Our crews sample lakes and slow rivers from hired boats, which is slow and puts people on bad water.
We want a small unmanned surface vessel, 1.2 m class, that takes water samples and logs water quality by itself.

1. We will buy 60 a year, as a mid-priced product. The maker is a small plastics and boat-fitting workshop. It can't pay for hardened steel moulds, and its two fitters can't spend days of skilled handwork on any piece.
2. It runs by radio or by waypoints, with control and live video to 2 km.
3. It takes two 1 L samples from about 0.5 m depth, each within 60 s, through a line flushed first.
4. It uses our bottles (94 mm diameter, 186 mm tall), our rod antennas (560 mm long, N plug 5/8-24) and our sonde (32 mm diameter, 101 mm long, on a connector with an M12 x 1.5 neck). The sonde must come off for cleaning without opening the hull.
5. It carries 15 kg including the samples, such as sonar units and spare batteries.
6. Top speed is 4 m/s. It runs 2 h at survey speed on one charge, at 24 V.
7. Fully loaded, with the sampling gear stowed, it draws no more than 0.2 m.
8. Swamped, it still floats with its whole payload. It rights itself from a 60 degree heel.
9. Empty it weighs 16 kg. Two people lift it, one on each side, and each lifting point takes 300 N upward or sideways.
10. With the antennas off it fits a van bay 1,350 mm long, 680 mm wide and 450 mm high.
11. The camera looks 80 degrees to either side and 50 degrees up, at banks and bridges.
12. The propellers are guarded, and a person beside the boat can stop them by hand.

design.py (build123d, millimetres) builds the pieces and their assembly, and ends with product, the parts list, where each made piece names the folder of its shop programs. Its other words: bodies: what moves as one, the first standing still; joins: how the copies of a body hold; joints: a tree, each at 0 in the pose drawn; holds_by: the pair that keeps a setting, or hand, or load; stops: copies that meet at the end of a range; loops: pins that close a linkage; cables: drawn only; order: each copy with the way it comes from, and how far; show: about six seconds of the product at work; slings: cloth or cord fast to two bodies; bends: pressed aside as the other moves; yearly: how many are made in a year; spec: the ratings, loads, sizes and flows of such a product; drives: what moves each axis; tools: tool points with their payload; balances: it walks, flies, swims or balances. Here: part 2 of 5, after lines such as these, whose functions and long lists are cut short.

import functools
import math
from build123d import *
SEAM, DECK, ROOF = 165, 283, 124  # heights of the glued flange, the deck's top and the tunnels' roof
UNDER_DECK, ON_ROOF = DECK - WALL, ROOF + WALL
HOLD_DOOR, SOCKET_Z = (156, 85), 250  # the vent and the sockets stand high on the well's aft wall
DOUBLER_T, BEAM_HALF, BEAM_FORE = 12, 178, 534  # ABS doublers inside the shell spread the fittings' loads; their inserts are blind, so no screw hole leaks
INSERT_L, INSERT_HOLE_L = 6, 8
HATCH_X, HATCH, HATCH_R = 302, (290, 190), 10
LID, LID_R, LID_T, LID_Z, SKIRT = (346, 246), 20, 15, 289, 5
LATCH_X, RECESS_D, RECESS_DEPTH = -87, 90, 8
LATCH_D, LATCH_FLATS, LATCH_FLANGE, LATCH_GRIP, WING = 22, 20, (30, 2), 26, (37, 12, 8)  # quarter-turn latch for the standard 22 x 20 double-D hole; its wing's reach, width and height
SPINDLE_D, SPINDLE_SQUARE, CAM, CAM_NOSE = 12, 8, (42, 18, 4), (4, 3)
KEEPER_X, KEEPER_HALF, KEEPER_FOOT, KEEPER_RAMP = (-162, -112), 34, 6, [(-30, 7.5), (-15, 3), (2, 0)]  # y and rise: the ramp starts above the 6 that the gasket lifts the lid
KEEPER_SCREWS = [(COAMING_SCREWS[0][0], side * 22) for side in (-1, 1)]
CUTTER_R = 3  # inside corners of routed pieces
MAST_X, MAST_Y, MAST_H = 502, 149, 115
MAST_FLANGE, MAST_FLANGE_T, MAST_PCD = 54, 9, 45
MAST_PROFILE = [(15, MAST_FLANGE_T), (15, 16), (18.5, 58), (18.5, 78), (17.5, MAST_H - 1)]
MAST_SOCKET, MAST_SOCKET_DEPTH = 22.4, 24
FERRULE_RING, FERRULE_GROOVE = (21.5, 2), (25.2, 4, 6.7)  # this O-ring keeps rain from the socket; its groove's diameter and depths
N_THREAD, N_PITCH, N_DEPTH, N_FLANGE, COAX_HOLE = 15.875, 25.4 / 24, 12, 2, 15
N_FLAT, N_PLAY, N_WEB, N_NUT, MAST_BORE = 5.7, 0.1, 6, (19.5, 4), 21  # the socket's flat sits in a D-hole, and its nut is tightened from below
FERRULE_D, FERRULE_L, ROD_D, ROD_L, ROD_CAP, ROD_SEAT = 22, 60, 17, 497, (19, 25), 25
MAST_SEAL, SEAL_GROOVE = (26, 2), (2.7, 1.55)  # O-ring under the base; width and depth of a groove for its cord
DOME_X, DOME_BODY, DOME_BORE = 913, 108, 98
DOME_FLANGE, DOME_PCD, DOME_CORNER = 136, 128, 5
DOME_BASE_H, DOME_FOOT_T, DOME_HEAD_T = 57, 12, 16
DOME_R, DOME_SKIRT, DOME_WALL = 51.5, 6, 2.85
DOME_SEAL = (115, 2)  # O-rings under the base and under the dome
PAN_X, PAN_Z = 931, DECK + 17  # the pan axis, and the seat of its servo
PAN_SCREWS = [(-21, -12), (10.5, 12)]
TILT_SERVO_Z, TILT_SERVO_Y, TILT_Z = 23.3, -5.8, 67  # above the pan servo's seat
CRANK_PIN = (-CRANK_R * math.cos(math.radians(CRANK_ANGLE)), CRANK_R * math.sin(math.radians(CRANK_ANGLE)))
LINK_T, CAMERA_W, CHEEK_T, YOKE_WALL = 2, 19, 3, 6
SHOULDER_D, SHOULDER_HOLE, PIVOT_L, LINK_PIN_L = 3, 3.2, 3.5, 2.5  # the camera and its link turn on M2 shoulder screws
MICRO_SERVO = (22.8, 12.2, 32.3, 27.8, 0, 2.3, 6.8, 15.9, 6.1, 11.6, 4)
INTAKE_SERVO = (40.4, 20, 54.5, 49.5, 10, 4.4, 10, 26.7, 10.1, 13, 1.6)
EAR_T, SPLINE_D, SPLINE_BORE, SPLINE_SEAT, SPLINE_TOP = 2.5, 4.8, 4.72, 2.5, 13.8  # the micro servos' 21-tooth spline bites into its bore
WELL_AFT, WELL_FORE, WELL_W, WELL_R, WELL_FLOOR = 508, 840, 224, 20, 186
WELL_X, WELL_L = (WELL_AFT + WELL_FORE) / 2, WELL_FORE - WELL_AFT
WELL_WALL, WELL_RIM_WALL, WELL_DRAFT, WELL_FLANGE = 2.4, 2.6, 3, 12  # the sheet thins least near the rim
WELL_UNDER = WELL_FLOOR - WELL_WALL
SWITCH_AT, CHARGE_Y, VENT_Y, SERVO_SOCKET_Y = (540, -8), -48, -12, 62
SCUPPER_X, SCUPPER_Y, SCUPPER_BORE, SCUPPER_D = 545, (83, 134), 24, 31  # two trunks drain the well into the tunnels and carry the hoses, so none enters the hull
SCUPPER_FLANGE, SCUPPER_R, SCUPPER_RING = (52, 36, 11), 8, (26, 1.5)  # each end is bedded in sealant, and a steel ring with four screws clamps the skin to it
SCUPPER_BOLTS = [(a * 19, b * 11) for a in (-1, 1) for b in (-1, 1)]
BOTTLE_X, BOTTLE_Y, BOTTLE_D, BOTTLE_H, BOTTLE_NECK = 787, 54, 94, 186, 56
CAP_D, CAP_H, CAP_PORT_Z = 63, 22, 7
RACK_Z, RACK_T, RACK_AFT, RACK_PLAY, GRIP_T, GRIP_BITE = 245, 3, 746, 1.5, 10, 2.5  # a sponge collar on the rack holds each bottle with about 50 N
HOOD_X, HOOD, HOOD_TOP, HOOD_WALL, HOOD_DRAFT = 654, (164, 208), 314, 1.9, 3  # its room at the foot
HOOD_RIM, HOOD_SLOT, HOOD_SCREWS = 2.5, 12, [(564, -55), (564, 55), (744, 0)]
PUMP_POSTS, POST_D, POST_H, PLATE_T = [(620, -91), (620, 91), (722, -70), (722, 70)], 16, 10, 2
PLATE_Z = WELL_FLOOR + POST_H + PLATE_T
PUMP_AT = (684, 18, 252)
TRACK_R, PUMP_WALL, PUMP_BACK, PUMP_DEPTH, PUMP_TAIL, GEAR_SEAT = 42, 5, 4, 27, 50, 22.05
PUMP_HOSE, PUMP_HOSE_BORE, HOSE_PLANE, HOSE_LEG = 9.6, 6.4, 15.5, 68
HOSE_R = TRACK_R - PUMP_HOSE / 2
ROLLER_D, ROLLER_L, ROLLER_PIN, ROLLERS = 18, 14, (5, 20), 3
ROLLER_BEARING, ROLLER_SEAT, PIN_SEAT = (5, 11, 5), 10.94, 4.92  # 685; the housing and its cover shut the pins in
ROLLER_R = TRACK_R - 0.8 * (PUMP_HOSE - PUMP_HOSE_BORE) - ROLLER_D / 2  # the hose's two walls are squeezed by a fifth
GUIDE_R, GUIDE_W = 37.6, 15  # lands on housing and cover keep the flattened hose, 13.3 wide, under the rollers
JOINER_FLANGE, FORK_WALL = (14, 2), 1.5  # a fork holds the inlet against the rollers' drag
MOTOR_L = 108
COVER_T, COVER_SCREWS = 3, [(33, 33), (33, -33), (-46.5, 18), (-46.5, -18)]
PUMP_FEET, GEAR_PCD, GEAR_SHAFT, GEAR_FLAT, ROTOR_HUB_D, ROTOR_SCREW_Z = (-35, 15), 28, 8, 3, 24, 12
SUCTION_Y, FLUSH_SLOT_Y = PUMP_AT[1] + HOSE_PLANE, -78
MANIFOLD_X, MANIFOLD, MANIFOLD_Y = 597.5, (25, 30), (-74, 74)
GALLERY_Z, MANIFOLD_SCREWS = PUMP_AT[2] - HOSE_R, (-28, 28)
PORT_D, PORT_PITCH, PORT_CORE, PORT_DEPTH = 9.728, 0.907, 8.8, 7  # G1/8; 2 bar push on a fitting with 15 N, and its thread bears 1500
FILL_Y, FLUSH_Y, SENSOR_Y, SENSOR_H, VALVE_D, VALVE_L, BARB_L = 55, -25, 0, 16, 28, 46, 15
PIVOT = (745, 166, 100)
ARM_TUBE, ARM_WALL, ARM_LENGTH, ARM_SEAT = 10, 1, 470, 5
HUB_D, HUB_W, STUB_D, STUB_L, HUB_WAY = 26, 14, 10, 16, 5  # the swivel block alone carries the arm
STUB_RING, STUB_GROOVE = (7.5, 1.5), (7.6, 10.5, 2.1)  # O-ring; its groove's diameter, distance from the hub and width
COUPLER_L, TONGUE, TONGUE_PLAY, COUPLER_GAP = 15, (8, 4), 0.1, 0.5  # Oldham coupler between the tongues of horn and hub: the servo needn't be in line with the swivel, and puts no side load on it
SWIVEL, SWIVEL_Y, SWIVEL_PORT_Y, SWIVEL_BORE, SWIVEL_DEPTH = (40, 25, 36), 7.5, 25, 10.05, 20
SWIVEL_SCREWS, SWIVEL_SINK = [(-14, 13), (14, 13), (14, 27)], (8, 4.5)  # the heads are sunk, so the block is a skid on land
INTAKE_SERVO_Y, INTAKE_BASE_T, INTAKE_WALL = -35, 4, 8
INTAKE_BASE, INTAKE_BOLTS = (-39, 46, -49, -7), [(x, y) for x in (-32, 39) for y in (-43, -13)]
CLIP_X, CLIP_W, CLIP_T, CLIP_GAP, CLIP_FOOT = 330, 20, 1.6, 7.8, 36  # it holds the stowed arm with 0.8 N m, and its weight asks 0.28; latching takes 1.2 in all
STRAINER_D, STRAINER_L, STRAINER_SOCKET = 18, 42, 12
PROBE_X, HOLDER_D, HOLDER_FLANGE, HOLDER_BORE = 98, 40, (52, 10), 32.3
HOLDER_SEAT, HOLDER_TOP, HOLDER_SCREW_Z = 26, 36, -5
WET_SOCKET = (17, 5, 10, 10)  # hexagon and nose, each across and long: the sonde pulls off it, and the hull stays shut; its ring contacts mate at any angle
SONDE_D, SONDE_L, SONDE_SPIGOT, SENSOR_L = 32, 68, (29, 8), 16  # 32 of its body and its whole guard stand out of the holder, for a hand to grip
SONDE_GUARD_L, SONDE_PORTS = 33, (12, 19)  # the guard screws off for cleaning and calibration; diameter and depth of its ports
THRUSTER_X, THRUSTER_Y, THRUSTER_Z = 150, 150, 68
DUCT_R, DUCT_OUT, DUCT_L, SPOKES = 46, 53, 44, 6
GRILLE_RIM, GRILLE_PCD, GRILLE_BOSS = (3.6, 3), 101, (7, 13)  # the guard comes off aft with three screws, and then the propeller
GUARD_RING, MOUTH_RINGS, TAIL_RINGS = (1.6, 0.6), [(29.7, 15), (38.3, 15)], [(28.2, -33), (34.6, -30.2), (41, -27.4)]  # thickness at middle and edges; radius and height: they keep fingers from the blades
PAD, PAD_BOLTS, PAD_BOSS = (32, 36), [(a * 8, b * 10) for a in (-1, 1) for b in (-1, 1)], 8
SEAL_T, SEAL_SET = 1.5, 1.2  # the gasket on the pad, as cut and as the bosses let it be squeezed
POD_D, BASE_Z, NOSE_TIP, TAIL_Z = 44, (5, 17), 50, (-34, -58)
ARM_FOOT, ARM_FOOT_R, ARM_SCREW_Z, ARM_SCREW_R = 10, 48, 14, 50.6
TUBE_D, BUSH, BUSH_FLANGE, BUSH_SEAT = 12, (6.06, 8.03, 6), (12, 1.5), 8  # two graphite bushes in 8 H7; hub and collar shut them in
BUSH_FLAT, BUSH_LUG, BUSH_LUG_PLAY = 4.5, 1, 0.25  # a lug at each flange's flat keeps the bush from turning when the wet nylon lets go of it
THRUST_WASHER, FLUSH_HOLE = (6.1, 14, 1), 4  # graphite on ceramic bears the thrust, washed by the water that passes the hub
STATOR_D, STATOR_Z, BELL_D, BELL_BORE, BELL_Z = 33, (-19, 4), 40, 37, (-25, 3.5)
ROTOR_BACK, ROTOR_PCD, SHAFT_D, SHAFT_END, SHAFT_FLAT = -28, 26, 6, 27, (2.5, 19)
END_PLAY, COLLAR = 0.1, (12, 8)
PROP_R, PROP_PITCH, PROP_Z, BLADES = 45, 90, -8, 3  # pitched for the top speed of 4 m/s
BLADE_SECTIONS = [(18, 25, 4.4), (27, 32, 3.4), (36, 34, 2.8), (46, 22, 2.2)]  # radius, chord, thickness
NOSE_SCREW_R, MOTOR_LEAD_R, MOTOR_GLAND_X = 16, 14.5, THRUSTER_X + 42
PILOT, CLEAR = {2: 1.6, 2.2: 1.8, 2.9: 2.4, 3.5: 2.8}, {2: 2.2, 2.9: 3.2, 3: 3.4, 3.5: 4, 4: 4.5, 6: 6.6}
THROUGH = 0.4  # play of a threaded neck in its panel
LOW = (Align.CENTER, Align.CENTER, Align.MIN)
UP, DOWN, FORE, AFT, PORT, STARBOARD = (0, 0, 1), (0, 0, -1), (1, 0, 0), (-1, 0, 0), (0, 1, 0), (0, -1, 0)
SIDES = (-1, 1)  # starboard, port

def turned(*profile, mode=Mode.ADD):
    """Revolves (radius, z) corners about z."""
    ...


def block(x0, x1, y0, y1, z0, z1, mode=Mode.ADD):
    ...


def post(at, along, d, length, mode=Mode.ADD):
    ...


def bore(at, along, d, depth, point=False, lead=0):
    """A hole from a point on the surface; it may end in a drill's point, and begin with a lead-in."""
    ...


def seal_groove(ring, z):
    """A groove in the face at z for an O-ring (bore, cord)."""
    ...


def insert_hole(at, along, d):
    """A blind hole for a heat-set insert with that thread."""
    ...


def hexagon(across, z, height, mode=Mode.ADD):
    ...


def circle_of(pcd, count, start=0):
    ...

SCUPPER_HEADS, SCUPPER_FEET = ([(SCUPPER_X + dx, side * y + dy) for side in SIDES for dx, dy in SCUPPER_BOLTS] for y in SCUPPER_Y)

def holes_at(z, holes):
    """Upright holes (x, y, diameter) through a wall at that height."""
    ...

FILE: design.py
def make_latch_knob():
    """Its wing points aft when the hatch is locked, and lies athwart when it is free."""
    (reach, width, height), foot, end = WING, LATCH_FLANGE[1] + 0.05, -LATCH_GRIP - CAM[2] + 0.1
    with BuildPart() as knob:
        with BuildSketch(Plane.XY.offset(foot)) as wing:
            Polygon((-reach - 2, 0), (width - reach, -width / 2), (reach - 4, -width / 2), (reach - 4, width / 2), (width - reach, width / 2), align=None)
            fillet(wing.vertices(), 1.5)
        extrude(amount=height)
        post((0, 0, foot), UP, LATCH_D, 2)
        post((0, 0, foot), DOWN, SPINDLE_D, foot + LATCH_GRIP)
        block(-SPINDLE_SQUARE / 2, SPINDLE_SQUARE / 2, -SPINDLE_SQUARE / 2, SPINDLE_SQUARE / 2, end, -LATCH_GRIP)
        bore((0, 0, end), UP, 6, 13)
    return knob.part


def make_latch_cam():
    """Its top is z = 0."""
    (reach, width, thick), (nose, height) = CAM, CAM_NOSE
    with BuildPart() as cam:
        with BuildSketch():
            SlotCenterPoint(((width / 2 - reach) / 2, 0), (0, 0), width)
            Rectangle(SPINDLE_SQUARE + 0.1, SPINDLE_SQUARE + 0.1, mode=Mode.SUBTRACT)
        extrude(amount=-thick)
        block(-SPINDLE_D / 2 - 0.5 - nose, -SPINDLE_D / 2 - 0.5, -nose / 2, nose / 2, 0, height)
    return cam.part


LATCH_AT = (HATCH_X + LATCH_X, 0, LID_Z + LID_T - RECESS_DEPTH)


def make_latch_keeper():
    """It reaches out from under the deck, at z = 0; the cam rides down its ramp and draws the lid onto the gasket."""
    crest = LATCH_AT[2] - LATCH_GRIP - UNDER_DECK
    with BuildPart() as keeper:
        with BuildSketch(Plane.YZ.offset(KEEPER_X[0])):
            Polygon((-KEEPER_HALF, 0), (-KEEPER_HALF, crest + KEEPER_RAMP[0][1]), *[(y, crest + rise) for y, rise in KEEPER_RAMP], (KEEPER_HALF, crest), (KEEPER_HALF, 0), align=None)
        extrude(amount=KEEPER_X[1] - KEEPER_X[0])
        block(KEEPER_X[0], -HATCH[0] / 2, -KEEPER_HALF, KEEPER_HALF, -KEEPER_FOOT, 0)
        for x, y in KEEPER_SCREWS:
            bore((x, y, 0), DOWN, CLEAR[4], KEEPER_FOOT)
            bore((x, y, -KEEPER_FOOT), DOWN, 8.5, -crest)
    return keeper.part


# ================================================================ antennas

MAST_SEAT = MAST_H - MAST_SOCKET_DEPTH


def d_section(play=0):
    with BuildSketch() as neck:
        Circle(N_THREAD / 2 + play)
        with Locations((N_FLAT + play, 0)):
            Rectangle(N_THREAD, 2 * N_THREAD, align=(Align.MIN, Align.CENTER), mode=Mode.SUBTRACT)
        fillet(neck.vertices().group_by(Axis.X)[-1], CUTTER_R + play)
    return neck.sketch


def make_antenna_base():
    r, socket = MAST_FLANGE / 2, MAST_SOCKET / 2
    with BuildPart() as base:
        turned((MAST_BORE / 2, 0), (r, 0), (r, MAST_FLANGE_T - 1), (r - 1, MAST_FLANGE_T), *MAST_PROFILE, (MAST_PROFILE[-1][0] - 1, MAST_H), (socket + 0.5, MAST_H), (socket, MAST_H - 0.5),
               (socket, MAST_SEAT), (0, MAST_SEAT), (0, MAST_SEAT - N_WEB), (MAST_BORE / 2, MAST_SEAT - N_WEB))
        extrude(d_section(N_PLAY), amount=MAST_SEAT, mode=Mode.SUBTRACT)
        seal_groove(MAST_SEAL, 0)
        root, start, end = FERRULE_GROOVE
        bore((0, 0, MAST_H - start), DOWN, root, end - start)
        for x, y in circle_of(MAST_PCD, 4, 45):
            bore((x, y, 0), UP, CLEAR[3], MAST_FLANGE_T)
    return base.part


def make_antenna_socket():
    r, top = N_THREAD / 2, N_FLANGE + N_DEPTH
    with BuildPart() as socket:
        turned((0, -26), (4, -26), (4, 0), (10, 0), (10, N_FLANGE), (r, N_FLANGE), (r, top), (4.2, top), (4.2, top - 9), (0, top - 9))
        extrude(d_section(), amount=-N_DEPTH)
    return socket.part


def make_ring_nut():
    d, height = N_NUT
    with BuildPart() as nut:
        Cylinder(d / 2, height, align=LOW)
        bore((0, 0, 0), UP, N_THREAD, height)
        block(-d, d, -1.25, 1.25, height - 1.2, height, Mode.SUBTRACT)  # slot for a tube key
    return nut.part


def make_antenna_ferrule():
    r = FERRULE_D / 2
    with BuildPart() as ferrule:
        turned((N_THREAD / 2, 0), (r - 0.6, 0), (r, 1.5), (r, FERRULE_L - 2), (r - 1.5, FERRULE_L), (ROD_D / 2 + 0.05, FERRULE_L), (ROD_D / 2 + 0.05, FERRULE_L - ROD_SEAT),
               (0, FERRULE_L - ROD_SEAT), (0, N_DEPTH + 1), (N_THREAD / 2, N_DEPTH + 1))
    return ferrule.part


def make_antenna_rod():
    with BuildPart() as rod:
        post((0, 0, -ROD_SEAT), UP, ROD_D, ROD_SEAT + ROD_L - 5)
        post((0, 0, ROD_L), DOWN, *ROD_CAP)
        fillet(rod.edges().group_by(Axis.Z)[-1], 3)
    return rod.part


# ================================================================ dome and camera


def make_dome_base():
    flange, body, hole, head = DOME_FLANGE / 2, DOME_BODY / 2, DOME_BORE / 2, DOME_BASE_H - DOME_HEAD_T
    with BuildPart() as base:
        turned((hole, 0), (flange, 0), (flange, DOME_FOOT_T), (body, DOME_FOOT_T), (body, head), (flange, head), (flange, DOME_BASE_H), (hole, DOME_BASE_H))
        for z in (0, DOME_BASE_H):
            seal_groove(DOME_SEAL, z)
        for x, y in circle_of(DOME_PCD, 6, 30):
            bore((x, y, 0), UP, CLEAR[4], DOME_BASE_H)
    return base.part


def bubble(wall):
    """Half the dome's inside, or its outside, with the corner that the sheet takes into the flange."""
    radius, corner = DOME_R + wall, DOME_CORNER - wall
    with BuildSketch(Plane.XZ) as half:
        with BuildLine():
            Polyline((0, DOME_SKIRT + radius), (0, wall), (radius + corner, wall))
            RadiusArc((radius + corner, wall), (radius, DOME_CORNER), corner)
            Line((radius, DOME_CORNER), (radius, DOME_SKIRT))
            RadiusArc((radius, DOME_SKIRT), (0, DOME_SKIRT + radius), -radius)
        make_face()
    return half.sketch


def make_dome():
    with BuildPart() as dome:
        Cylinder(DOME_FLANGE / 2, DOME_WALL, align=LOW)
        revolve(bubble(DOME_WALL), axis=Axis.Z)
        revolve(bubble(0), axis=Axis.Z, mode=Mode.SUBTRACT)
        for x, y in circle_of(DOME_PCD, 6, 30):
            bore((x, y, 0), UP, CLEAR[4], DOME_WALL)
    return dome.part


def servo_ears(sizes):
    length, _, _, along, across, _, _, _, axis = sizes[:9]
    return sorted({(axis - length / 2 + a * along / 2, b * across / 2) for a in (-1, 1) for b in (-1, 1)})


def servo_window(sizes):
    """The limits (x0, x1, y0, y1) of the window for a servo's case."""
    return sizes[8] - sizes[0] - 0.25, sizes[8] + 0.25, -sizes[1] / 2 - 0.25, sizes[1] / 2 + 0.25


def make_servo_case(sizes):
    """The ears' underside is z = 0 and the output's axis is z."""
    length, width, ears, _, _, hole, up, down, axis, collar, collar_h = sizes
    with BuildPart() as case:
        with BuildSketch(Plane.XY.offset(-down)):
            with Locations((axis - length / 2, 0)):
                RectangleRounded(length, width, width / 20)
        extrude(amount=up + down)
        with BuildSketch():
            with Locations((axis - length / 2, 0)):
                RectangleRounded(ears, width, width / 12)
            with Locations(servo_ears(sizes)):
                Circle(hole / 2, mode=Mode.SUBTRACT)
        extrude(amount=EAR_T)
        post((0, 0, up), UP, collar, collar_h)
        bore((0, 0, up + collar_h), DOWN, 0.45 * collar + 0.1, 5)
    return case.part


def make_micro_servo_output():
    top = MICRO_SERVO[6] + MICRO_SERVO[10]
    with BuildPart() as output:
        post((0, 0, top - 4.95), UP, 0.45 * MICRO_SERVO[9], 4.95)
        post((0, 0, top), UP, SPLINE_D, SPLINE_TOP - top)
        bore((0, 0, SPLINE_TOP), DOWN, 2, 5)
    return output.part


def make_pan_mount():
    """It is open to starboard, so the servo slides in with its lead."""
    height, (x0, x1, _, y1) = PAN_Z - DECK, servo_window(MICRO_SERVO)
    with BuildPart() as mount:
        block(-25, 14.5, -12, 12, 0, 10)
        block(-24, 13, -9, 9, 0, height)
        for x, y in PAN_SCREWS:
            post((x, y, 0), UP, 8, 10)
        block(x0, x1, -16, y1, 0, height, Mode.SUBTRACT)
        block(0, 15, -16, 3, 0, 8, Mode.SUBTRACT)  # the lead's way
        for x, y in servo_ears(MICRO_SERVO):
            bore((x, y, height), DOWN, PILOT[2.2], 7)
        for x, y in PAN_SCREWS:
            bore((x, y, 0), UP, PILOT[2.9], 8.5)
    return mount.part


HORN_WEB = 1.5  # between a spline's end and its screw's head
LEAD_LIFT, LEAD_NOTCH = 5, (2.5, 4.2)  # the tilt servo goes in this much too high, with its lead in a notch, and then down to its place


def make_camera_yoke():
    """It turns on the pan servo and carries the tilt servo and the camera's pivots."""
    floor, shelf, cheek = TILT_SERVO_Z - MICRO_SERVO[1] / 2 - 0.25, TILT_Z - 20, CAMERA_W / 2 + 0.3
    x0, x1, z0, z1 = servo_window(MICRO_SERVO)
    with BuildPart() as yoke:
        block(-23, 12.5, TILT_SERVO_Y - YOKE_WALL, 4.5, SPLINE_TOP, floor)
        post((0, 0, SPLINE_TOP), DOWN, 9, SPLINE_SEAT)
        block(-23, 12.5, TILT_SERVO_Y - YOKE_WALL, TILT_SERVO_Y, floor, TILT_SERVO_Z + LEAD_LIFT + 9.5)
        block(-4, 10, TILT_SERVO_Y - YOKE_WALL, TILT_SERVO_Y, TILT_SERVO_Z, shelf)
        with BuildSketch(Plane.XZ):
            Polygon((-4, shelf), (10, shelf), (4, TILT_Z), (-4, TILT_Z), align=None)
            with Locations((0, TILT_Z)):
                Circle(4)
        extrude(amount=cheek + CHEEK_T, both=True)
        block(-5, 11, -cheek, cheek, shelf + 3, TILT_Z + 5, Mode.SUBTRACT)
        block(x0, x1, TILT_SERVO_Y - YOKE_WALL, TILT_SERVO_Y, TILT_SERVO_Z + z0, TILT_SERVO_Z + LEAD_LIFT + z1, Mode.SUBTRACT)
        with Locations((x1, TILT_SERVO_Y - YOKE_WALL / 2, TILT_SERVO_Z + LEAD_LIFT)):
            Box(2 * LEAD_NOTCH[0], YOKE_WALL, LEAD_NOTCH[1], mode=Mode.SUBTRACT)
        bore((0, 0, SPLINE_TOP - SPLINE_SEAT), UP, SPLINE_BORE, SPLINE_SEAT, lead=0.3)
        bore((0, 0, SPLINE_TOP), UP, CLEAR[2], HORN_WEB)
        bore((0, 0, SPLINE_TOP + HORN_WEB), UP, 4.6, TILT_Z)  # the centre screw's head, and the driver's way
        bore((0, -cheek - CHEEK_T, TILT_Z), PORT, SHOULDER_HOLE, 2 * (cheek + CHEEK_T))
        for x, _ in servo_ears(MICRO_SERVO):
            bore((x, TILT_SERVO_Y, TILT_SERVO_Z), STARBOARD, PILOT[2.2], YOKE_WALL)
    return yoke.part


def make_tilt_crank():
    """Drawn in the tilt servo's own axes."""
    pin = (CRANK_PIN[0], -CRANK_PIN[1])
    with BuildPart() as crank:
        with BuildSketch(Plane.XY.offset(SPLINE_TOP + HORN_WEB)):
            Circle(4.2)
            SlotCenterPoint((pin[0] / 2, pin[1] / 2), pin, 5.6)
        extrude(amount=-HORN_WEB - SPLINE_SEAT)
        bore((0, 0, SPLINE_TOP - SPLINE_SEAT), UP, SPLINE_BORE, SPLINE_SEAT, lead=0.3)
        bore((0, 0, SPLINE_TOP), UP, CLEAR[2], HORN_WEB)
        bore((*pin, SPLINE_TOP + HORN_WEB), DOWN, PILOT[2], 4)
    return crank.part


def make_tilt_link():
    span = TILT_Z - TILT_SERVO_Z
    with BuildPart() as link:
        with BuildSketch():
            with Locations((0, -span / 2)):
                SlotCenterToCenter(span, 6.4, rotation=90)
            with Locations((0, 0), (0, -span)):
                Circle(SHOULDER_HOLE / 2, mode=Mode.SUBTRACT)
        extrude(amount=LINK_T)
    return link.part


def make_camera():
    half = CAMERA_W / 2
    with BuildPart() as camera:
        block(-12, 7, -half, half, -half, half)
        fillet(camera.edges().filter_by(Axis.X), 2)
        post((7, 0, 0), FORE, 10, 5)
        post((12, 0, 0), FORE, 13, 9)
        bore((21, 0, 0), AFT, 9, 0.8)
        for side in SIDES:
            bore((0, side * half, 0), (0, -side, 0), 2, 5.5)
        bore((CRANK_PIN[0], half, CRANK_PIN[1]), STARBOARD, 2, 5.5)
    return camera.part


# ================================================================ well, bottles, pump box

WELL_DEPTH = UNDER_DECK - WELL_FLOOR
WELL_HOLES = [(*SWITCH_AT, 22 + THROUGH)] + [(SCUPPER_X, side * SCUPPER_Y[0], SCUPPER_BORE) for side in SIDES] + [(x, y, CLEAR[4]) for x, y in SCUPPER_HEADS]
WALL_HOLES = [(CHARGE_Y, 16 + THROUGH), (VENT_Y, 12 + THROUGH), (SUCTION_Y, 16 + THROUGH), (SERVO_SOCKET_Y, 12 + THROUGH)]


def on_wall(y):
    """The place of a fitting on the well's aft wall; its z points into the well."""
    lean = math.radians(WELL_DRAFT)
    return Plane((WELL_AFT + (UNDER_DECK - SOCKET_Z) * math.tan(lean), y, SOCKET_Z), x_dir=PORT, z_dir=(math.cos(lean), 0, math.sin(lean))).location


def well_plug(wall):
    """The well's inside, or its outside, hanging from a slab."""
    slope, mouth = math.tan(math.radians(WELL_DRAFT)), UNDER_DECK - wall
    with BuildPart() as plug:
        with BuildSketch(Plane.XY.offset(mouth)):
            with Locations((WELL_X, 0)):
                RectangleRounded(WELL_L + 2 * wall * (1 - slope), WELL_W + 2 * wall * (1 - slope), WELL_R + wall * (1 - slope))
        extrude(amount=-WELL_DEPTH, taper=WELL_DRAFT)
        fillet(plug.edges().group_by(Axis.Z)[0], 6 + wall)
        block(WELL_AFT - 50, WELL_FORE + 50, -WELL_W / 2 - 50, WELL_W / 2 + 50, mouth, mouth + 20)
        fillet(max(plug.faces().filter_by_position(Axis.Z, mouth - 0.01, mouth + 0.01), key=lambda f: f.area).inner_wires()[0].edges(), 5 - wall)
    return plug.part


def well_flange(play=0):
    width = WELL_FLANGE + play
    with BuildSketch() as flange:
        with Locations((WELL_X, 0)):
            RectangleRounded(WELL_L + 2 * width, WELL_W + 2 * width, WELL_R + width)
    return flange.sketch


def make_well():
    outside, inside = well_plug(WELL_WALL), well_plug(0)
    with BuildPart() as well:
        add(outside)
        add(inside, mode=Mode.SUBTRACT)
        extrude(well_flange(), amount=UNDER_DECK + 1, mode=Mode.INTERSECT)
        holes_at(WELL_FLOOR, WELL_HOLES)
        with Locations(on_wall(0)):
            for y, d in WALL_HOLES:
                bore((y, 0, 1), DOWN, d, WELL_WALL + 2)
    return well.part


def make_scupper():
    """The port one, standing on the tunnel's roof. Its inserts are blind."""
    length, width, thick = SCUPPER_FLANGE
    ends = ((0, 0, 0), UP), ((0, SCUPPER_Y[0] - SCUPPER_Y[1], WELL_UNDER - ON_ROOF), DOWN)
    with BuildPart() as scupper:
        for at, way in ends:
            with BuildSketch(Plane(at)):
                RectangleRounded(length, width, SCUPPER_R)
            extrude(amount=thick, dir=way)
        for d, mode in ((SCUPPER_D, Mode.ADD), (SCUPPER_BORE, Mode.SUBTRACT)):
            for at, _ in ends:
                with BuildSketch(Plane(at)):
                    Circle(d / 2)
            loft(mode=mode)
        for at, way in ends:
            for x, y in SCUPPER_BOLTS:
                bore(Vector(at) + (x, y), way, 5, INSERT_HOLE_L, lead=0.3)  # M4 insert
    return scupper.part


def make_scupper_ring():
    hole, thick = SCUPPER_RING
    with BuildPart() as ring:
        with BuildSketch():
            RectangleRounded(*SCUPPER_FLANGE[:2], SCUPPER_R)
            Circle(hole / 2, mode=Mode.SUBTRACT)
            with Locations(SCUPPER_BOLTS):
                Circle(CLEAR[4] / 2, mode=Mode.SUBTRACT)
        extrude(amount=thick)
    return ring.part


def rack_plate(thickness, play):
    inset = (UNDER_DECK - RACK_Z) * math.tan(math.radians(WELL_DRAFT)) + 0.05
    with BuildPart() as rack:
        with BuildSketch():
            with Locations((WELL_X, 0)):
                RectangleRounded(WELL_L - 2 * inset, WELL_W - 2 * inset, WELL_R - inset)
            with Locations((RACK_AFT, 0)):
                Rectangle(WELL_L, WELL_W, align=(Align.MIN, Align.CENTER), mode=Mode.INTERSECT)
            with Locations([(BOTTLE_X, side * BOTTLE_Y) for side in SIDES]):
                Circle(BOTTLE_D / 2 + play, mode=Mode.SUBTRACT)
            with Locations((RACK_AFT, 0)):
                Circle(16, mode=Mode.SUBTRACT)  # the pump plate's lug passes here
        extrude(amount=thickness)
    return rack.part


def make_bottle_rack():
    return rack_plate(RACK_T, RACK_PLAY)


def make_bottle_grip():
    return rack_plate(GRIP_T, -GRIP_BITE)


def make_pump_post():
    with BuildPart() as boss:
        Cylinder(POST_D / 2, POST_H, align=LOW)
        bore((0, 0, 0), UP, 5, POST_H)  # M4 insert
    return boss.part


def make_bottle():
    with BuildPart() as bottle:
        for wall, mode in ((0, Mode.ADD), (1.2, Mode.SUBTRACT)):
            r, neck, shoulder = BOTTLE_D / 2 - wall, BOTTLE_NECK / 2 - 2 * wall, BOTTLE_H - CAP_H - wall
            with BuildSketch(Plane.XZ):
                with BuildLine():
                    Polyline((r - 14, shoulder - 2), (neck, shoulder), (neck, BOTTLE_H), (0, BOTTLE_H), (0, wall), (r - 10, wall))
                    RadiusArc((r - 10, wall), (r, wall + 10), -10)
                    Line((r, wall + 10), (r, shoulder - 18))
                    RadiusArc((r, shoulder - 18), (r - 14, shoulder - 2), -16)
                make_face()
            revolve(axis=Axis.Z, mode=mode)
    return bottle.part


def barb(at, along, length=BARB_L, hose=6):
    """A hose tail with one barb."""
    post(at, along, hose, length - 5)
    with Locations(Plane(at, z_dir=along).offset(length - 5)):
        Cone(hose / 2 + 0.5, hose / 2 - 0.3, 5, align=LOW)


def make_bottle_cap():
    """A filling closure with an elbow and a vent; its origin is on the bottle's rim."""
    r = CAP_D / 2
    with BuildPart() as cap:
        turned((0, 0), (BOTTLE_NECK / 2, 0), (BOTTLE_NECK / 2, 2 - CAP_H), (r, 2 - CAP_H), (r, 0.5), (r - 1.5, 2), (17, 2), (13, 9), (7, 12), (0, 12))
        barb((-9, 0, CAP_PORT_Z), AFT, BARB_L + 6)
        bore((0, 0, 0), UP, 6, CAP_PORT_Z + 2.2)
        bore((0, 0, CAP_PORT_Z), AFT, 4.4, 35)
        bore((22, 0, 0), UP, 3, 2)
    return cap.part


def hood_plug(wall):
    """The hood's inside, or its outside, standing on a slab."""
    with BuildPart() as plug:
        with BuildSketch(Plane.XY.offset(wall)):
            RectangleRounded(HOOD[0] + 2 * wall, HOOD[1] + 2 * wall, 12 + wall)
        extrude(amount=HOOD_TOP - PLATE_Z - HOOD_WALL, taper=HOOD_DRAFT)
        fillet(plug.edges().group_by(Axis.Z)[-1], 4 + wall)
        block(-HOOD[0] / 2 - 40, HOOD[0] / 2 + 40, -HOOD[1] / 2 - 40, HOOD[1] / 2 + 40, wall - 20, wall)
    return plug.part


def hood_outline():
    """A narrow rim, with a lug for each screw."""
    with BuildSketch() as outline:
        RectangleRounded(HOOD[0] + 2 * HOOD_RIM, HOOD[1] + 2 * HOOD_RIM, 12 + HOOD_RIM)
        with Locations([(x - HOOD_X - math.copysign(5, x - HOOD_X), y) for x, y in HOOD_SCREWS]):
            Circle(12)
        fillet([v for v in outline.vertices() if abs(abs(v.X) - HOOD[0] / 2 - HOOD_RIM) < 0.01 and abs(v.Y) < HOOD[1] / 3], 11)
    return outline.sketch


HOOD_HOLES = [((x - HOOD_X, y, HOOD_WALL), DOWN, CLEAR[3]) for x, y in HOOD_SCREWS] + [((MANIFOLD_X - HOOD_X, side * FILL_Y, HOOD_TOP - PLATE_Z), DOWN, 10) for side in SIDES]  # screws, fill tubes
HOOD_SLOTS, HOOD_SLOT_DEPTH = [(SUCTION_Y, PUMP_AT[2] + HOSE_R - PLATE_Z), (FLUSH_SLOT_Y, GALLERY_Z - PLATE_Z)], 8  # y and height

def make_pump_hood():
    """Its origin lies under its middle."""
    outside, inside, outline = hood_plug(HOOD_WALL), hood_plug(0), hood_outline()
    with BuildPart() as hood:
        add(outside)
        add(inside, mode=Mode.SUBTRACT)
        extrude(outline, amount=HOOD_TOP, mode=Mode.INTERSECT)
        for at, along, d in HOOD_HOLES:
            bore(at, along, d, 8)
        with BuildSketch(Plane.YZ.offset(-HOOD[0] / 2)):
            for y, height in HOOD_SLOTS:
                with Locations((y, 0)):
                    SlotCenterToCenter(2 * height, HOOD_SLOT, rotation=90)  # the hood lifts off over the hoses and leads
        extrude(amount=HOOD_SLOT_DEPTH, both=True, mode=Mode.SUBTRACT)
    return hood.part


PUMP_FEET_AT = [(PUMP_AT[0] + x, PUMP_AT[1] + PUMP_DEPTH / 2) for x in PUMP_FEET]
CLINCH_HOLE = 4.2


def make_pump_plate():
    outline = hood_outline()
    with BuildPart() as plate:
        with BuildSketch():
            add(Pos(HOOD_X, 0) * outline)
            for places, d in ((HOOD_SCREWS, CLINCH_HOLE), (PUMP_POSTS, CLEAR[4]), (PUMP_FEET_AT, CLEAR[3.5]), ([(MANIFOLD_X, y) for y in MANIFOLD_SCREWS], CLEAR[3.5])):
                with Locations(places):
                    Circle(d / 2, mode=Mode.SUBTRACT)
            with Locations((672, -38)):
                RectangleRounded(70, 90, 10, mode=Mode.SUBTRACT)
        extrude(amount=PLATE_T)
    return plate.part


# ================================================================ pump and valves; the pump's own y points down


def pump_outline(radius, tail, bosses):
    with BuildSketch() as outline:
        Circle(radius)
        Rectangle(tail, 2 * radius, align=(Align.MAX, Align.CENTER))
        fillet(outline.vertices().group_by(Axis.X)[0], 3 if bosses else 0.6)
        if bosses:
            with Locations(COVER_SCREWS[:2]):
                Circle(4)
    return outline.sketch


def hose_guide(play=0):
    """A land along the track and both legs."""
    with BuildSketch() as land:
        add(pump_outline(TRACK_R - play, TRACK_R + 1 - play, False))
        add(pump_outline(GUIDE_R, PUMP_TAIL, False), mode=Mode.SUBTRACT)
    return land.sketch


GUIDE_Z, JOINER_X = (HOSE_PLANE - GUIDE_W / 2, HOSE_PLANE + GUIDE_W / 2), -HOSE_LEG - JOINER_FLANGE[1] / 2


def make_pump_housing():
    outer, foot, (flange, thick) = TRACK_R + PUMP_WALL, PUMP_AT[2] - PLATE_Z, JOINER_FLANGE
    fork, half = thick / 2 + 0.15 + FORK_WALL, flange / 2 + 0.3 + FORK_WALL
    with BuildPart() as housing:
        extrude(pump_outline(outer, PUMP_TAIL, True), amount=PUMP_DEPTH)
        block(PUMP_FEET[0] - 8, PUMP_FEET[1] + 8, outer - 9, foot, 0, PUMP_DEPTH)
        extrude(Pos(0, 0, PUMP_BACK) * pump_outline(TRACK_R, TRACK_R + 1, False), amount=PUMP_DEPTH, mode=Mode.SUBTRACT)
        extrude(hose_guide(), amount=GUIDE_Z[0])
        block(JOINER_X - fork, 3 - PUMP_TAIL, -HOSE_R - half, -HOSE_R + half, 0, GUIDE_Z[0])
        block(JOINER_X - fork, JOINER_X + fork, -HOSE_R - half, -HOSE_R + half, 0, GUIDE_Z[1])
        for x, reach, width, legs in ((-PUMP_TAIL + 3, 4, PUMP_HOSE - 0.4, SIDES), (JOINER_X, fork, PUMP_HOSE + 0.4, [-1]), (JOINER_X, fork - FORK_WALL, flange + 0.6, [-1])):  # the hose's two grips, the fork, the flange's slot
            with BuildSketch(Plane.YZ.offset(x)):
                with Locations([(side * HOSE_R, PUMP_DEPTH) for side in legs]):
                    SlotCenterToCenter(2 * (PUMP_DEPTH - HOSE_PLANE), width, rotation=90)
            extrude(amount=reach, both=True, mode=Mode.SUBTRACT)
        bore((0, 0, 0), UP, GEAR_SEAT, PUMP_BACK, lead=0.5)
        for x, y in circle_of(GEAR_PCD, 4, 45):
            bore((x, y, PUMP_BACK), DOWN, CLEAR[3], PUMP_BACK, lead=1.7)
        for x, y in COVER_SCREWS:
            insert_hole((x, y, PUMP_DEPTH), DOWN, 3)
        bore((-PUMP_TAIL, 0, ROTOR_SCREW_Z), FORE, 6, 10)  # the key's way to the rotor's set screw
        for x in PUMP_FEET:
            bore((x, foot, PUMP_DEPTH / 2), STARBOARD, PILOT[3.5], 9)
    return housing.part


def make_pump_cover():
    """Its land guides the hose, and two tongues shut the hose into its slots."""
    with BuildPart() as cover:
        extrude(pump_outline(TRACK_R + PUMP_WALL, PUMP_TAIL, True), amount=COVER_T)
        extrude(hose_guide(0.3), amount=GUIDE_Z[1] - PUMP_DEPTH)
        for side in SIDES:
            block(-PUMP_TAIL, -TRACK_R - 1.3, side * HOSE_R - 4.3, side * HOSE_R + 4.3, HOSE_PLANE + PUMP_HOSE / 2 - PUMP_DEPTH, 0)
        for x, y in COVER_SCREWS:
            bore((x, y, 0), UP, CLEAR[3], COVER_T)
    return cover.part


ROLLERS_AT = circle_of(2 * ROLLER_R, ROLLERS, 60)


def make_pump_rotor():
    """A spool on the gear shaft's flat; the rollers' pins join its cheeks."""
    low, high = PUMP_BACK + 1, PUMP_DEPTH - 1
    with BuildPart() as rotor:
        with BuildSketch(Plane.XY.offset(low), Plane.XY.offset(high - 3)):
            Circle(16)
            for x, y in ROLLERS_AT:
                SlotCenterPoint((x / 2, y / 2), (x, y), 13)
        extrude(amount=3)
        post((0, 0, low), UP, ROTOR_HUB_D, high - low)
        for x, y in ROLLERS_AT:
            post((x, y, low), UP, 6.8, HOSE_PLANE - ROLLER_L / 2 - low)
            post((x, y, high), DOWN, 6.8, high - HOSE_PLANE - ROLLER_L / 2)
            bore((x, y, high), DOWN, PIN_SEAT, high - low, lead=0.3)
        with BuildSketch(Plane.XY.offset(low)):
            Circle(GEAR_SHAFT / 2 + 0.08)
            with Locations((GEAR_FLAT + 0.08, 0)):
                Rectangle(GEAR_SHAFT, GEAR_SHAFT, align=(Align.MIN, Align.CENTER), mode=Mode.SUBTRACT)
        extrude(amount=high - low, mode=Mode.SUBTRACT)
        bore((GEAR_FLAT, 0, ROTOR_SCREW_Z), FORE, CLEAR[4], 10)
        bore((ROTOR_HUB_D / 2, 0, ROTOR_SCREW_Z), AFT, 5, 7.5)  # M4 insert of the set screw
    return rotor.part


def make_pump_roller():
    r, seat, half, depth = ROLLER_D / 2, ROLLER_SEAT / 2, ROLLER_L / 2, ROLLER_BEARING[2]
    half_profile = [(4.5, half - depth), (seat, half - depth), (seat, half - 0.3), (seat + 0.3, half), (r - 0.5, half), (r, half - 0.5)]
    with BuildPart() as roller:
        turned(*half_profile, *[(x, -z) for x, z in half_profile[::-1]])
    return roller.part


def make_pump_hose():
    with BuildPart() as hose:
        with BuildLine() as way:
            Line((-HOSE_LEG, HOSE_R), (0, HOSE_R))
            ThreePointArc((0, HOSE_R), (HOSE_R, 0), (0, -HOSE_R))
            Line((0, -HOSE_R), (-HOSE_LEG, -HOSE_R))
        with BuildSketch(Plane.YZ.offset(-HOSE_LEG)):
            with Locations((HOSE_R, 0)):
                Circle(PUMP_HOSE / 2)
                Circle(PUMP_HOSE_BORE / 2, mode=Mode.SUBTRACT)
        sweep(path=way.wire())
    return hose.part


def make_gear_motor():
    """Gearbox, motor and encoder in one sealed case."""
    with BuildPart() as motor:
        turned((0, -MOTOR_L), (17, -MOTOR_L), (18, 1 - MOTOR_L), (18, -90), (17.8, -90), (17.8, -33), (18, -33), (18, 0), (11, 0), (11, 2.5), (4.05, 2.5), (4.05, -7), (0, -7))
        for x, y in circle_of(GEAR_PCD, 4, 45):
            bore((x, y, 0), DOWN, 3, 7)
    return motor.part


def make_gear_shaft():
    with BuildPart() as shaft:
        post((0, 0, -7), UP, GEAR_SHAFT, 27)
        chamfer(shaft.edges().group_by(Axis.Z)[-1], 0.4)
        block(GEAR_FLAT, 5, -5, 5, 5, 20, Mode.SUBTRACT)
    return shaft.part


GALLERY_H = GALLERY_Z - PLATE_Z
GALLERY_DEPTH = (MANIFOLD_Y[1] - MANIFOLD_Y[0]) / 2 + 2
MANIFOLD_PORTS = ([((0, MANIFOLD_Y[0], GALLERY_H), PORT, GALLERY_DEPTH), ((0, MANIFOLD_Y[1], GALLERY_H), STARBOARD, GALLERY_DEPTH)]
                  + [((0, y, MANIFOLD[1]), DOWN, MANIFOLD[1] - GALLERY_H) for y in (-FILL_Y, SENSOR_Y, FILL_Y)]
                  + [((MANIFOLD[0] / 2, y, GALLERY_H), AFT, MANIFOLD[0] / 2) for y in (FLUSH_Y, SUCTION_Y)])  # mouth, direction, depth


def make_manifold():
    with BuildPart() as manifold:
        block(-MANIFOLD[0] / 2, MANIFOLD[0] / 2, *MANIFOLD_Y, 0, MANIFOLD[1])
        for at, along, depth in MANIFOLD_PORTS:
            bore(at, along, PORT_CORE, depth, point=True)
            bore(at, along, PORT_D, PORT_DEPTH + 1.5)
        for y in MANIFOLD_SCREWS:
            bore((0, y, 0), UP, PILOT[3.5], 9, point=True)
    return manifold.part


def make_valve():
    """A coaxial valve: threaded inlet below, coil round the plunger, hose tail above."""
    r = VALVE_D / 2
    with BuildPart() as valve:
        post((0, 0, 0), DOWN, PORT_D, PORT_DEPTH)
        hexagon(19, 0, 7)
        turned((0, 7), (r - 1, 7), (r, 8), (r, VALVE_L - 5), (r - 3, VALVE_L - 2), (6, VALVE_L - 2), (6, VALVE_L), (0, VALVE_L))
        barb((0, 0, VALVE_L), UP)
        bore((0, 0, -PORT_DEPTH), UP, 4.4, PORT_DEPTH + VALVE_L + BARB_L)
    return valve.part


def make_liquid_sensor():
    """Its prism reaches into the gallery."""
    with BuildPart() as sensor:
        turned((0, -PORT_DEPTH - 4.5), (2.5, -PORT_DEPTH - 2), (2.5, -PORT_DEPTH), (PORT_D / 2, -PORT_DEPTH), (PORT_D / 2, 0), (5, 0), (5, SENSOR_H), (0, SENSOR_H))
        hexagon(14, 0, 5)
    return sensor.part


def make_hose_tail():
    with BuildPart() as tail:
        post((0, 0, 0), DOWN, PORT_D, PORT_DEPTH)
        hexagon(14, 0, 5)
        barb((0, 0, 5), UP, hose=PUMP_HOSE_BORE)
        bore((0, 0, -PORT_DEPTH), UP, 4.6, PORT_DEPTH + 5 + BARB_L)
    return tail.part


def make_hose_joiner():
    with BuildPart() as joiner:
        Cylinder(JOINER_FLANGE[0] / 2, JOINER_FLANGE[1])
        barb((0, 0, 1), UP, BARB_L - 1, PUMP_HOSE_BORE)
        barb((0, 0, -1), DOWN, BARB_L - 1)
        Cylinder(2.3, 2 * BARB_L, mode=Mode.SUBTRACT)
    return joiner.part


@functools.cache
def make_hose_clip(hose):
    r = hose / 2
    with BuildPart() as clip:
        Cylinder(r + 0.4, 5)
        block(r, r + 3, -2, 2, -2.5, 2.5)
        Cylinder(r - 0.2, 5, mode=Mode.SUBTRACT)
    return clip.part


def make_plug(d, collar, length):
    with BuildPart() as plug:
        post((0, 0, 0), DOWN, d, length)
        Cylinder(collar / 2, 2.2, align=LOW)
        hexagon(5, -2, 4.5, Mode.SUBTRACT)
    return plug.part


# ================================================================ intake arm and probe

INTAKE_TOP = ROOF - PIVOT[2]
INTAKE_UNDER = INTAKE_TOP - INTAKE_BASE_T
COUPLER_Z = -HUB_W / 2 - COUPLER_GAP - COUPLER_L  # its face toward the servo
HORN_FACE = COUPLER_Z - COUPLER_GAP + TONGUE[1] - INTAKE_SERVO_Y


def make_intake_bracket():
    """Its origin is where the arm meets its axis. The cradle is open below, so the servo slides in with its lead."""
    x0, x1, y0, y1 = INTAKE_BASE
    (left, right, _, high), seat = servo_window(INTAKE_SERVO), INTAKE_SERVO_Y + EAR_T
    with BuildPart() as bracket:
        block(x0, x1, y0, y1, INTAKE_UNDER, INTAKE_TOP)
        fillet(bracket.edges().filter_by(Axis.Z), 6)
        with BuildSketch(Plane.XZ.offset(-seat)) as wall:
            Polygon((x0 + 4, INTAKE_UNDER), (-21, -11), (41, -11), (x1 - 1, INTAKE_UNDER), align=None)
            fillet(wall.vertices().group_by(Axis.Y)[0], 4)
        extrude(amount=INTAKE_WALL, dir=PORT)
        block(-right, -left, seat, seat + INTAKE_WALL, -INTAKE_TOP, high, Mode.SUBTRACT)
        for x, z in servo_ears(INTAKE_SERVO):
            bore((-x, seat, z), PORT, PILOT[3.5], INTAKE_WALL)
        for x, y in INTAKE_BOLTS:
            bore((x, y, INTAKE_TOP), DOWN, CLEAR[4], INTAKE_BASE_T)
    return bracket.part


def make_intake_doubler():
    """Bracket and swivel block are screwed to it from outside."""
    x0, x1, y0, _ = INTAKE_BASE
    with BuildPart() as doubler:
        block(x0, x1, y0, SWIVEL_Y + SWIVEL[1] + 1.5, 0, DOUBLER_T)
        fillet(doubler.edges().filter_by(Axis.Z), 6)
        for x, y in INTAKE_BOLTS + SWIVEL_SCREWS:
            insert_hole((x, y, 0), UP, 4)
    return doubler.part


def make_arm_clip():
    """Two springy jaws with a long lead-in, and a rib that stops the arm; its origin is on the stowed tube's axis."""
    r, nose, foot = ARM_TUBE / 2 + 0.1, CLIP_GAP / 2, INTAKE_TOP - CLIP_T
    face = [(r, foot), (r, -1.5), (nose, -4), (r, -12), (r + 2.4, -16)]
    with BuildPart() as clip:
        with BuildSketch(Plane.YZ):
            Polygon((0, r), (CLIP_T / 2, r), (CLIP_T / 2, foot), *face, *[(y + CLIP_T, z) for y, z in face[::-1]], (CLIP_FOOT / 2, foot), (CLIP_FOOT / 2, INTAKE_TOP), (0, INTAKE_TOP), align=None)
            mirror(about=Plane.YZ)
        extrude(amount=CLIP_W / 2, both=True)
    return clip.part


def make_intake_servo_output():
    """The output shaft with its straight metal horn."""
    with BuildPart() as output:
        with BuildSketch(Plane.XY.offset(HORN_FACE)):
            SlotOverall(HUB_D + 6, TONGUE[0])
        extrude(amount=-TONGUE[1])
        chamfer(output.edges().group_by(Axis.Z)[-1], 0.3)
        post((0, 0, HORN_FACE), DOWN, 0.45 * INTAKE_SERVO[9], 9.35)
    return output.part


def make_intake_hub():
    """Water comes in from the arm along -x and leaves through the stub along z. The tongue at its other end takes the drive."""
    r, half, stub, end = HUB_D / 2, HUB_W / 2, STUB_D / 2, -HUB_W / 2 - TONGUE[1]
    root, start, width = STUB_GROOVE[0] / 2, half + STUB_GROOVE[1], STUB_GROOVE[2]
    with BuildPart() as hub:
        turned((0, end), (r - 0.5, end), (r, end + 0.5), (r, half - 0.5), (r - 0.5, half),
               (stub, half), (stub, start), (root, start), (root, start + width), (stub, start + width), (stub, half + STUB_L - 0.6), (stub - 0.6, half + STUB_L), (0, half + STUB_L))
        for side in SIDES:
            block(side * TONGUE[0] / 2, side * r, -r, r, end, -half, Mode.SUBTRACT)
        bore((0, 0, half + STUB_L), DOWN, HUB_WAY, half + STUB_L + 2, point=True)
        bore((-r, 0, 0), FORE, ARM_TUBE + 0.1, r - ARM_SEAT, point=True)
        bore((-r, 0, 0), FORE, HUB_WAY, r, point=True)
    return hub.part


COUPLER_SLOT = (TONGUE[0] + TONGUE_PLAY, TONGUE[1] - COUPLER_GAP + TONGUE_PLAY)  # width and depth


def make_intake_coupler():
    """The slots in its two faces cross; 3.2 N m press on their flanks with 9 MPa."""
    (width, depth), r = COUPLER_SLOT, HUB_D / 2
    with BuildPart() as coupler:
        Cylinder(r, COUPLER_L, align=LOW)
        block(-r, r, -width / 2, width / 2, 0, depth, Mode.SUBTRACT)
        block(-width / 2, width / 2, -r, r, COUPLER_L - depth, COUPLER_L, Mode.SUBTRACT)
    return coupler.part


SWIVEL_PORT, SWIVEL_PORT_DEPTH = (-SWIVEL[0] / 2, SWIVEL_PORT_Y, 0), 10


def make_swivel_block():
    """The sample leaves it aft, through a G1/8 port."""
    under = INTAKE_TOP - SWIVEL[2]
    with BuildPart() as swivel:
        block(-SWIVEL[0] / 2, SWIVEL[0] / 2, SWIVEL_Y, SWIVEL_Y + SWIVEL[1], under, INTAKE_TOP)
        bore((0, SWIVEL_Y, 0), PORT, SWIVEL_BORE, SWIVEL_DEPTH, point=True, lead=0.6)
        bore(SWIVEL_PORT, FORE, HUB_WAY, SWIVEL[0] / 2, point=True)
        bore(SWIVEL_PORT, FORE, PORT_CORE, SWIVEL_PORT_DEPTH, point=True)
        bore(SWIVEL_PORT, FORE, PORT_D, PORT_DEPTH + 1.5)
        for x, y in SWIVEL_SCREWS:
            bore((x, y, under), UP, CLEAR[4], SWIVEL[2])
            bore((x, y, under), UP, *SWIVEL_SINK)
    return swivel.part


def make_intake_tube():
    with BuildPart() as tube:
        Cylinder(ARM_TUBE / 2, ARM_LENGTH, align=LOW)
        Cylinder(ARM_TUBE / 2 - ARM_WALL, ARM_LENGTH, align=LOW, mode=Mode.SUBTRACT)
    return tube.part


def make_strainer():
    with BuildPart() as strainer:
        Cylinder(STRAINER_D / 2, STRAINER_L, align=LOW)
        fillet(strainer.edges().group_by(Axis.Z)[-1], 6)
        chamfer(strainer.edges().group_by(Axis.Z)[0], 2)
        bore((0, 0, 0), UP, ARM_TUBE + 0.2, STRAINER_SOCKET, lead=0.5)
        bore((0, 0, 0), UP, ARM_TUBE - 2 * ARM_WALL, STRAINER_L - 5)
        with Locations((0, 0, STRAINER_SOCKET + 13)):
            with PolarLocations(STRAINER_D / 3, 8):
                Box(STRAINER_D / 2, 1.5, 20, mode=Mode.SUBTRACT)
    return strainer.part


def make_probe_holder():
    r, inner, flange, low = HOLDER_D / 2, HOLDER_BORE / 2, HOLDER_FLANGE[0] / 2, -HOLDER_FLANGE[1]
    with BuildPart() as holder:
        turned((inner + 1, low), (flange, low), (flange, 0), (r, 0), (r, HOLDER_TOP - 1), (r - 1, HOLDER_TOP), (6, HOLDER_TOP), (6, HOLDER_SEAT), (inner, HOLDER_SEAT), (inner, low + 1))
        bore((-flange, 0, HOLDER_SCREW_Z), FORE, 4, 12)
    return holder.part


def make_wet_socket():
    """It seats at z = 0, with its nose down."""
    across, height, nose, length = WET_SOCKET
    with BuildPart() as socket:
        post((0, 0, 0), UP, 12, HOLDER_TOP - HOLDER_SEAT + 2)
        hexagon(across, -height, height)
        post((0, 0, -height), DOWN, nose, length)
    return socket.part


def make_sonde():
    """It hangs from z = 0, with its plug in its head, grooves for the fingers, and four sensors at its end."""
    (across, height, nose, length), r, spigot, end = WET_SOCKET, SONDE_D / 2, SONDE_SPIGOT[0] / 2, -SONDE_L - SONDE_SPIGOT[1]
    with BuildPart() as sonde:
        turned((0, 0), (r - 1, 0), (r, -1), (r, -SONDE_L), (spigot, -SONDE_L), (spigot, end), (0, end))
        with Locations([(0, 0, rise - SONDE_L) for rise in (8, 16, 24)]):
            Torus(r + 1, 2.5, mode=Mode.SUBTRACT)
        bore((0, 0, 0), DOWN, across + 5, height + 0.5)
        bore((0, 0, -height - 0.5), DOWN, nose + 0.1, length, lead=0.8)
        for x, y in circle_of(18, 4):
            post((x, y, end), DOWN, 9, SENSOR_L)
    return sonde.part


def make_sonde_guard():
    """It hangs from z = 0."""
    port, depth = SONDE_PORTS
    with BuildPart() as guard:
        post((0, 0, 0), DOWN, SONDE_D, SONDE_GUARD_L)
        bore((0, 0, 0), DOWN, SONDE_SPIGOT[0], SONDE_GUARD_L)
        for x, y in circle_of(SONDE_D, 4, 45):
            bore((x, y, -depth), (-x, -y, 0), port, 6)
    return guard.part


# ================================================================ thrusters; their own z points forward and y up

ARMS = (45, 135, 225, 315)
DUCT_END, GRILLE_SCREWS = GRILLE_RIM[1] - DUCT_L / 2, circle_of(GRILLE_PCD, 3)
ROTOR_FACE = BELL_Z[0] + 3
TUBE_END = ROTOR_FACE + THRUST_WASHER[2] + END_PLAY + BUSH_FLANGE[1]
FLUSH_HOLES = circle_of(ROTOR_PCD, 3, 60)


def make_duct():
    """The ring with its pad."""
    half, top = DUCT_L / 2, ROOF - THRUSTER_Z
    with BuildPart() as duct:
        with BuildSketch(Plane.XZ):
            with BuildLine():
                Polyline((DUCT_R + GRILLE_RIM[0], DUCT_END), (DUCT_R, DUCT_END), (DUCT_R, half - 9))
                ThreePointArc((DUCT_R, half - 9), (DUCT_R + 0.8, half - 4), (DUCT_R + 3.5, half))
                ThreePointArc((DUCT_R + 3.5, half), (DUCT_OUT - 1, half - 2.5), (DUCT_OUT, half - 8))
                ThreePointArc((DUCT_OUT, half - 8), (DUCT_OUT - 1.2, -4), (DUCT_R + GRILLE_RIM[0], DUCT_END))
            make_face()
        revolve(axis=Axis.Z)
        with BuildSketch(Plane.XZ.offset(SEAL_SET - top)):
            RectangleRounded(*PAD, 5)
        extrude(amount=top - SEAL_SET - DUCT_R - 0.5)
        for x, y in GRILLE_SCREWS:
            post((x, y, DUCT_END), UP, *GRILLE_BOSS)
            bore((x, y, DUCT_END), UP, PILOT[2.9], 8)
        for x, z in PAD_BOLTS:
            post((x, top, z), STARBOARD, PAD_BOSS, SEAL_SET)
            bore((x, top, z), STARBOARD, 5, INSERT_HOLE_L, lead=0.3)  # M4 insert
        for angle in ARMS:
            with Locations(Rot(0, 0, angle)):
                block(0, ARM_FOOT_R, -ARM_FOOT / 2 - 0.15, ARM_FOOT / 2 + 0.15, ARM_SCREW_Z - ARM_FOOT / 2, half, Mode.SUBTRACT)
                bore((ARM_FOOT_R, 0, ARM_SCREW_Z), FORE, CLEAR[2.9], 6)
                bore((ARM_SCREW_R, 0, ARM_SCREW_Z), FORE, 6.2, 4)
    return duct.part


def guard_ring(r, z, chord):
    """A thin ring, tapered fore and aft to let the water pass."""
    thick, edge = (t / 2 for t in GUARD_RING)
    turned(*[(r + a, z + b * chord) for a, b in ((-edge, -0.5), (edge, -0.5), (thick, -0.25), (thick, 0.25), (edge, 0.5), (-edge, 0.5), (-thick, 0.25), (-thick, -0.25))])


def make_propeller_guard():
    """The duct's trailing edge, with the spokes and rings that guard the propeller, and the tail cone."""
    half, pod = DUCT_L / 2, POD_D / 2
    with BuildPart() as guard:
        with BuildSketch(Plane.XZ):
            Polygon((DUCT_R, -half), (DUCT_R + 3, -half), (DUCT_R + GRILLE_RIM[0], DUCT_END), (DUCT_R, DUCT_END), align=None)
            with BuildLine():
                Polyline((0, TAIL_Z[1]), (0, TAIL_Z[1] + 6), (pod - 4, TAIL_Z[0]), (pod, TAIL_Z[0]))
                ThreePointArc((pod, TAIL_Z[0]), (pod - 7.5, TAIL_Z[0] - 14), (0, TAIL_Z[1]))
            make_face()
        revolve(axis=Axis.Z)
        for k in range(SPOKES):
            with BuildSketch(Plane.XZ.rotated((0, 0, 90 + 360 * k / SPOKES))):
                Polygon((DUCT_R + 0.5, 2 - half), (DUCT_R + 0.5, -half - 1), (pod - 2, TAIL_Z[0] - 0.5), (pod - 4, TAIL_Z[0] - 5.5), (DUCT_R + 2.5, -half - 4), (DUCT_R + 2.5, 2 - half), align=None)
            extrude(amount=1.3, both=True)
        for at in TAIL_RINGS:
            guard_ring(*at, 6)
        for x, y in GRILLE_SCREWS:
            post((x, y, DUCT_END), DOWN, GRILLE_BOSS[0], GRILLE_RIM[1])
            bore((x, y, DUCT_END), DOWN, CLEAR[2.9], GRILLE_RIM[1])
    return guard.part


def make_motor_base():
    """Hub, bearing tube and four streamlined arms, with the rings that guard the duct's mouth."""
    pod, (back, front), seat, lug, tip = POD_D / 2, BASE_Z, BUSH_SEAT / 2, BUSH_FLAT + BUSH_LUG_PLAY, TUBE_END - BUSH_LUG
    with BuildPart() as base:
        turned((seat + 0.3, TUBE_END), (lug, TUBE_END), (lug, tip), (TUBE_D / 2 - 0.3, tip), (TUBE_D / 2, tip + 0.3), (TUBE_D / 2, STATOR_Z[1]), (7.5, STATOR_Z[1]), (7.5, back), (pod, back), (pod, front),
               (10, front), (10, front + 1.5), (9.6, front + 2), (7.5, front + 2), (7.5, front), (seat + 0.3, front), (seat, front - 0.3), (seat, TUBE_END + 0.3))
        block(-TUBE_D, lug, -TUBE_D, TUBE_D, tip, TUBE_END, Mode.SUBTRACT)  # it leaves the aft bush's lug
        block(lug, 8, -4, 4, front, front + BUSH_LUG)
        for angle in ARMS:
            for radius, z, chord, thick in ((pod - 2, (back + front) / 2, 11, 4), (ARM_FOOT_R - 3, ARM_SCREW_Z, 9, 6.5)):
                with BuildSketch(Plane(Rot(0, 0, angle) * Plane.YZ.offset(radius).location)):
                    with Locations((0, z)):
                        Ellipse(thick / 2, chord / 2)
            loft()
            with Locations(Rot(0, 0, angle)):
                block(ARM_FOOT_R - 3.5, ARM_FOOT_R - 0.05, -ARM_FOOT / 2, ARM_FOOT / 2, ARM_SCREW_Z - ARM_FOOT / 2, ARM_SCREW_Z + ARM_FOOT / 2)
                bore((ARM_FOOT_R, 0, ARM_SCREW_Z), AFT, PILOT[2.9], 8)
            with Locations(Rot(0, 0, angle + 45)):
                block(pod - 1, MOUTH_RINGS[1][0], -GUARD_RING[0] / 2, GUARD_RING[0] / 2, 11, 16)  # a rib halves the rings' span
        for at in MOUTH_RINGS:
            guard_ring(*at, 10)  # they end short of the way to the collar's set screw
        for side in SIDES:
            bore((side * NOSE_SCREW_R, 0, front), DOWN, PILOT[2.9], 9)
        bore((0, MOTOR_LEAD_R, back), UP, 7.8, front - back)
    return base.part


NOSE_SEAT = BASE_Z[1] + 6


def make_nose_cone():
    pod, back = POD_D / 2, BASE_Z[1]
    with BuildPart() as nose:
        with BuildSketch(Plane.XZ):
            with Locations((0, back)):
                Ellipse(pod, NOSE_TIP - back)
                Rectangle(pod, NOSE_TIP, align=Align.MIN, mode=Mode.INTERSECT)
        revolve(axis=Axis.Z)
        bore((0, 0, back), UP, 20.2, SHAFT_END + 3 - back, lead=0.4)
        block(-4, 4, MOTOR_LEAD_R - 5, pod, back, NOSE_TIP, Mode.SUBTRACT)  # the motor lead's way
        for side in SIDES:
            bore((side * NOSE_SCREW_R, 0, back), UP, CLEAR[2.9], 6)
            bore((side * NOSE_SCREW_R, 0, NOSE_SEAT), UP, 6.2, NOSE_TIP)
    return nose.part


PROP_BACK = ROTOR_BACK - 3


def make_port_propeller():
    """Its hub is a cup over the motor's bell."""
    with BuildPart() as prop:
        for k in range(BLADES):
            for radius, chord, thick in BLADE_SECTIONS:
                with BuildSketch(Plane(Rot(0, 0, 360 * k / BLADES) * Plane.YZ.offset(radius).location)):
                    with Locations((0, PROP_Z)):
                        Ellipse(chord / 2, thick / 2, rotation=-math.degrees(math.atan(PROP_PITCH / (2 * math.pi * radius))))
            loft()
        Cylinder(PROP_R, DUCT_L, mode=Mode.INTERSECT)
        post((0, 0, BASE_Z[0] - 0.8), DOWN, POD_D + 1, BASE_Z[0] - 0.8 - PROP_BACK)
        bore((0, 0, BASE_Z[0] - 0.8), DOWN, BELL_D + 0.3, BASE_Z[0] - 0.8 - ROTOR_BACK, lead=0.5)
        for x, y in circle_of(ROTOR_PCD, 3):
            bore((x, y, PROP_BACK), UP, CLEAR[3], 3)
        for x, y in FLUSH_HOLES:
            bore((x, y, PROP_BACK), UP, FLUSH_HOLE, 3)
    return prop.part


def make_starboard_propeller():
    """The port propeller's other hand."""
    with BuildPart() as prop:
        mirror(make_port_propeller(), about=Plane.XZ)
    return prop.part


ROTOR_PROFILE = [(BELL_BORE / 2 - 0.42, ROTOR_FACE), (BELL_BORE / 2 - 0.02, ROTOR_FACE - 0.4), (BELL_BORE / 2 - 0.02, BELL_Z[0]), (BELL_D / 2, BELL_Z[0])]
ROTOR_BORE = SHAFT_D - 0.03
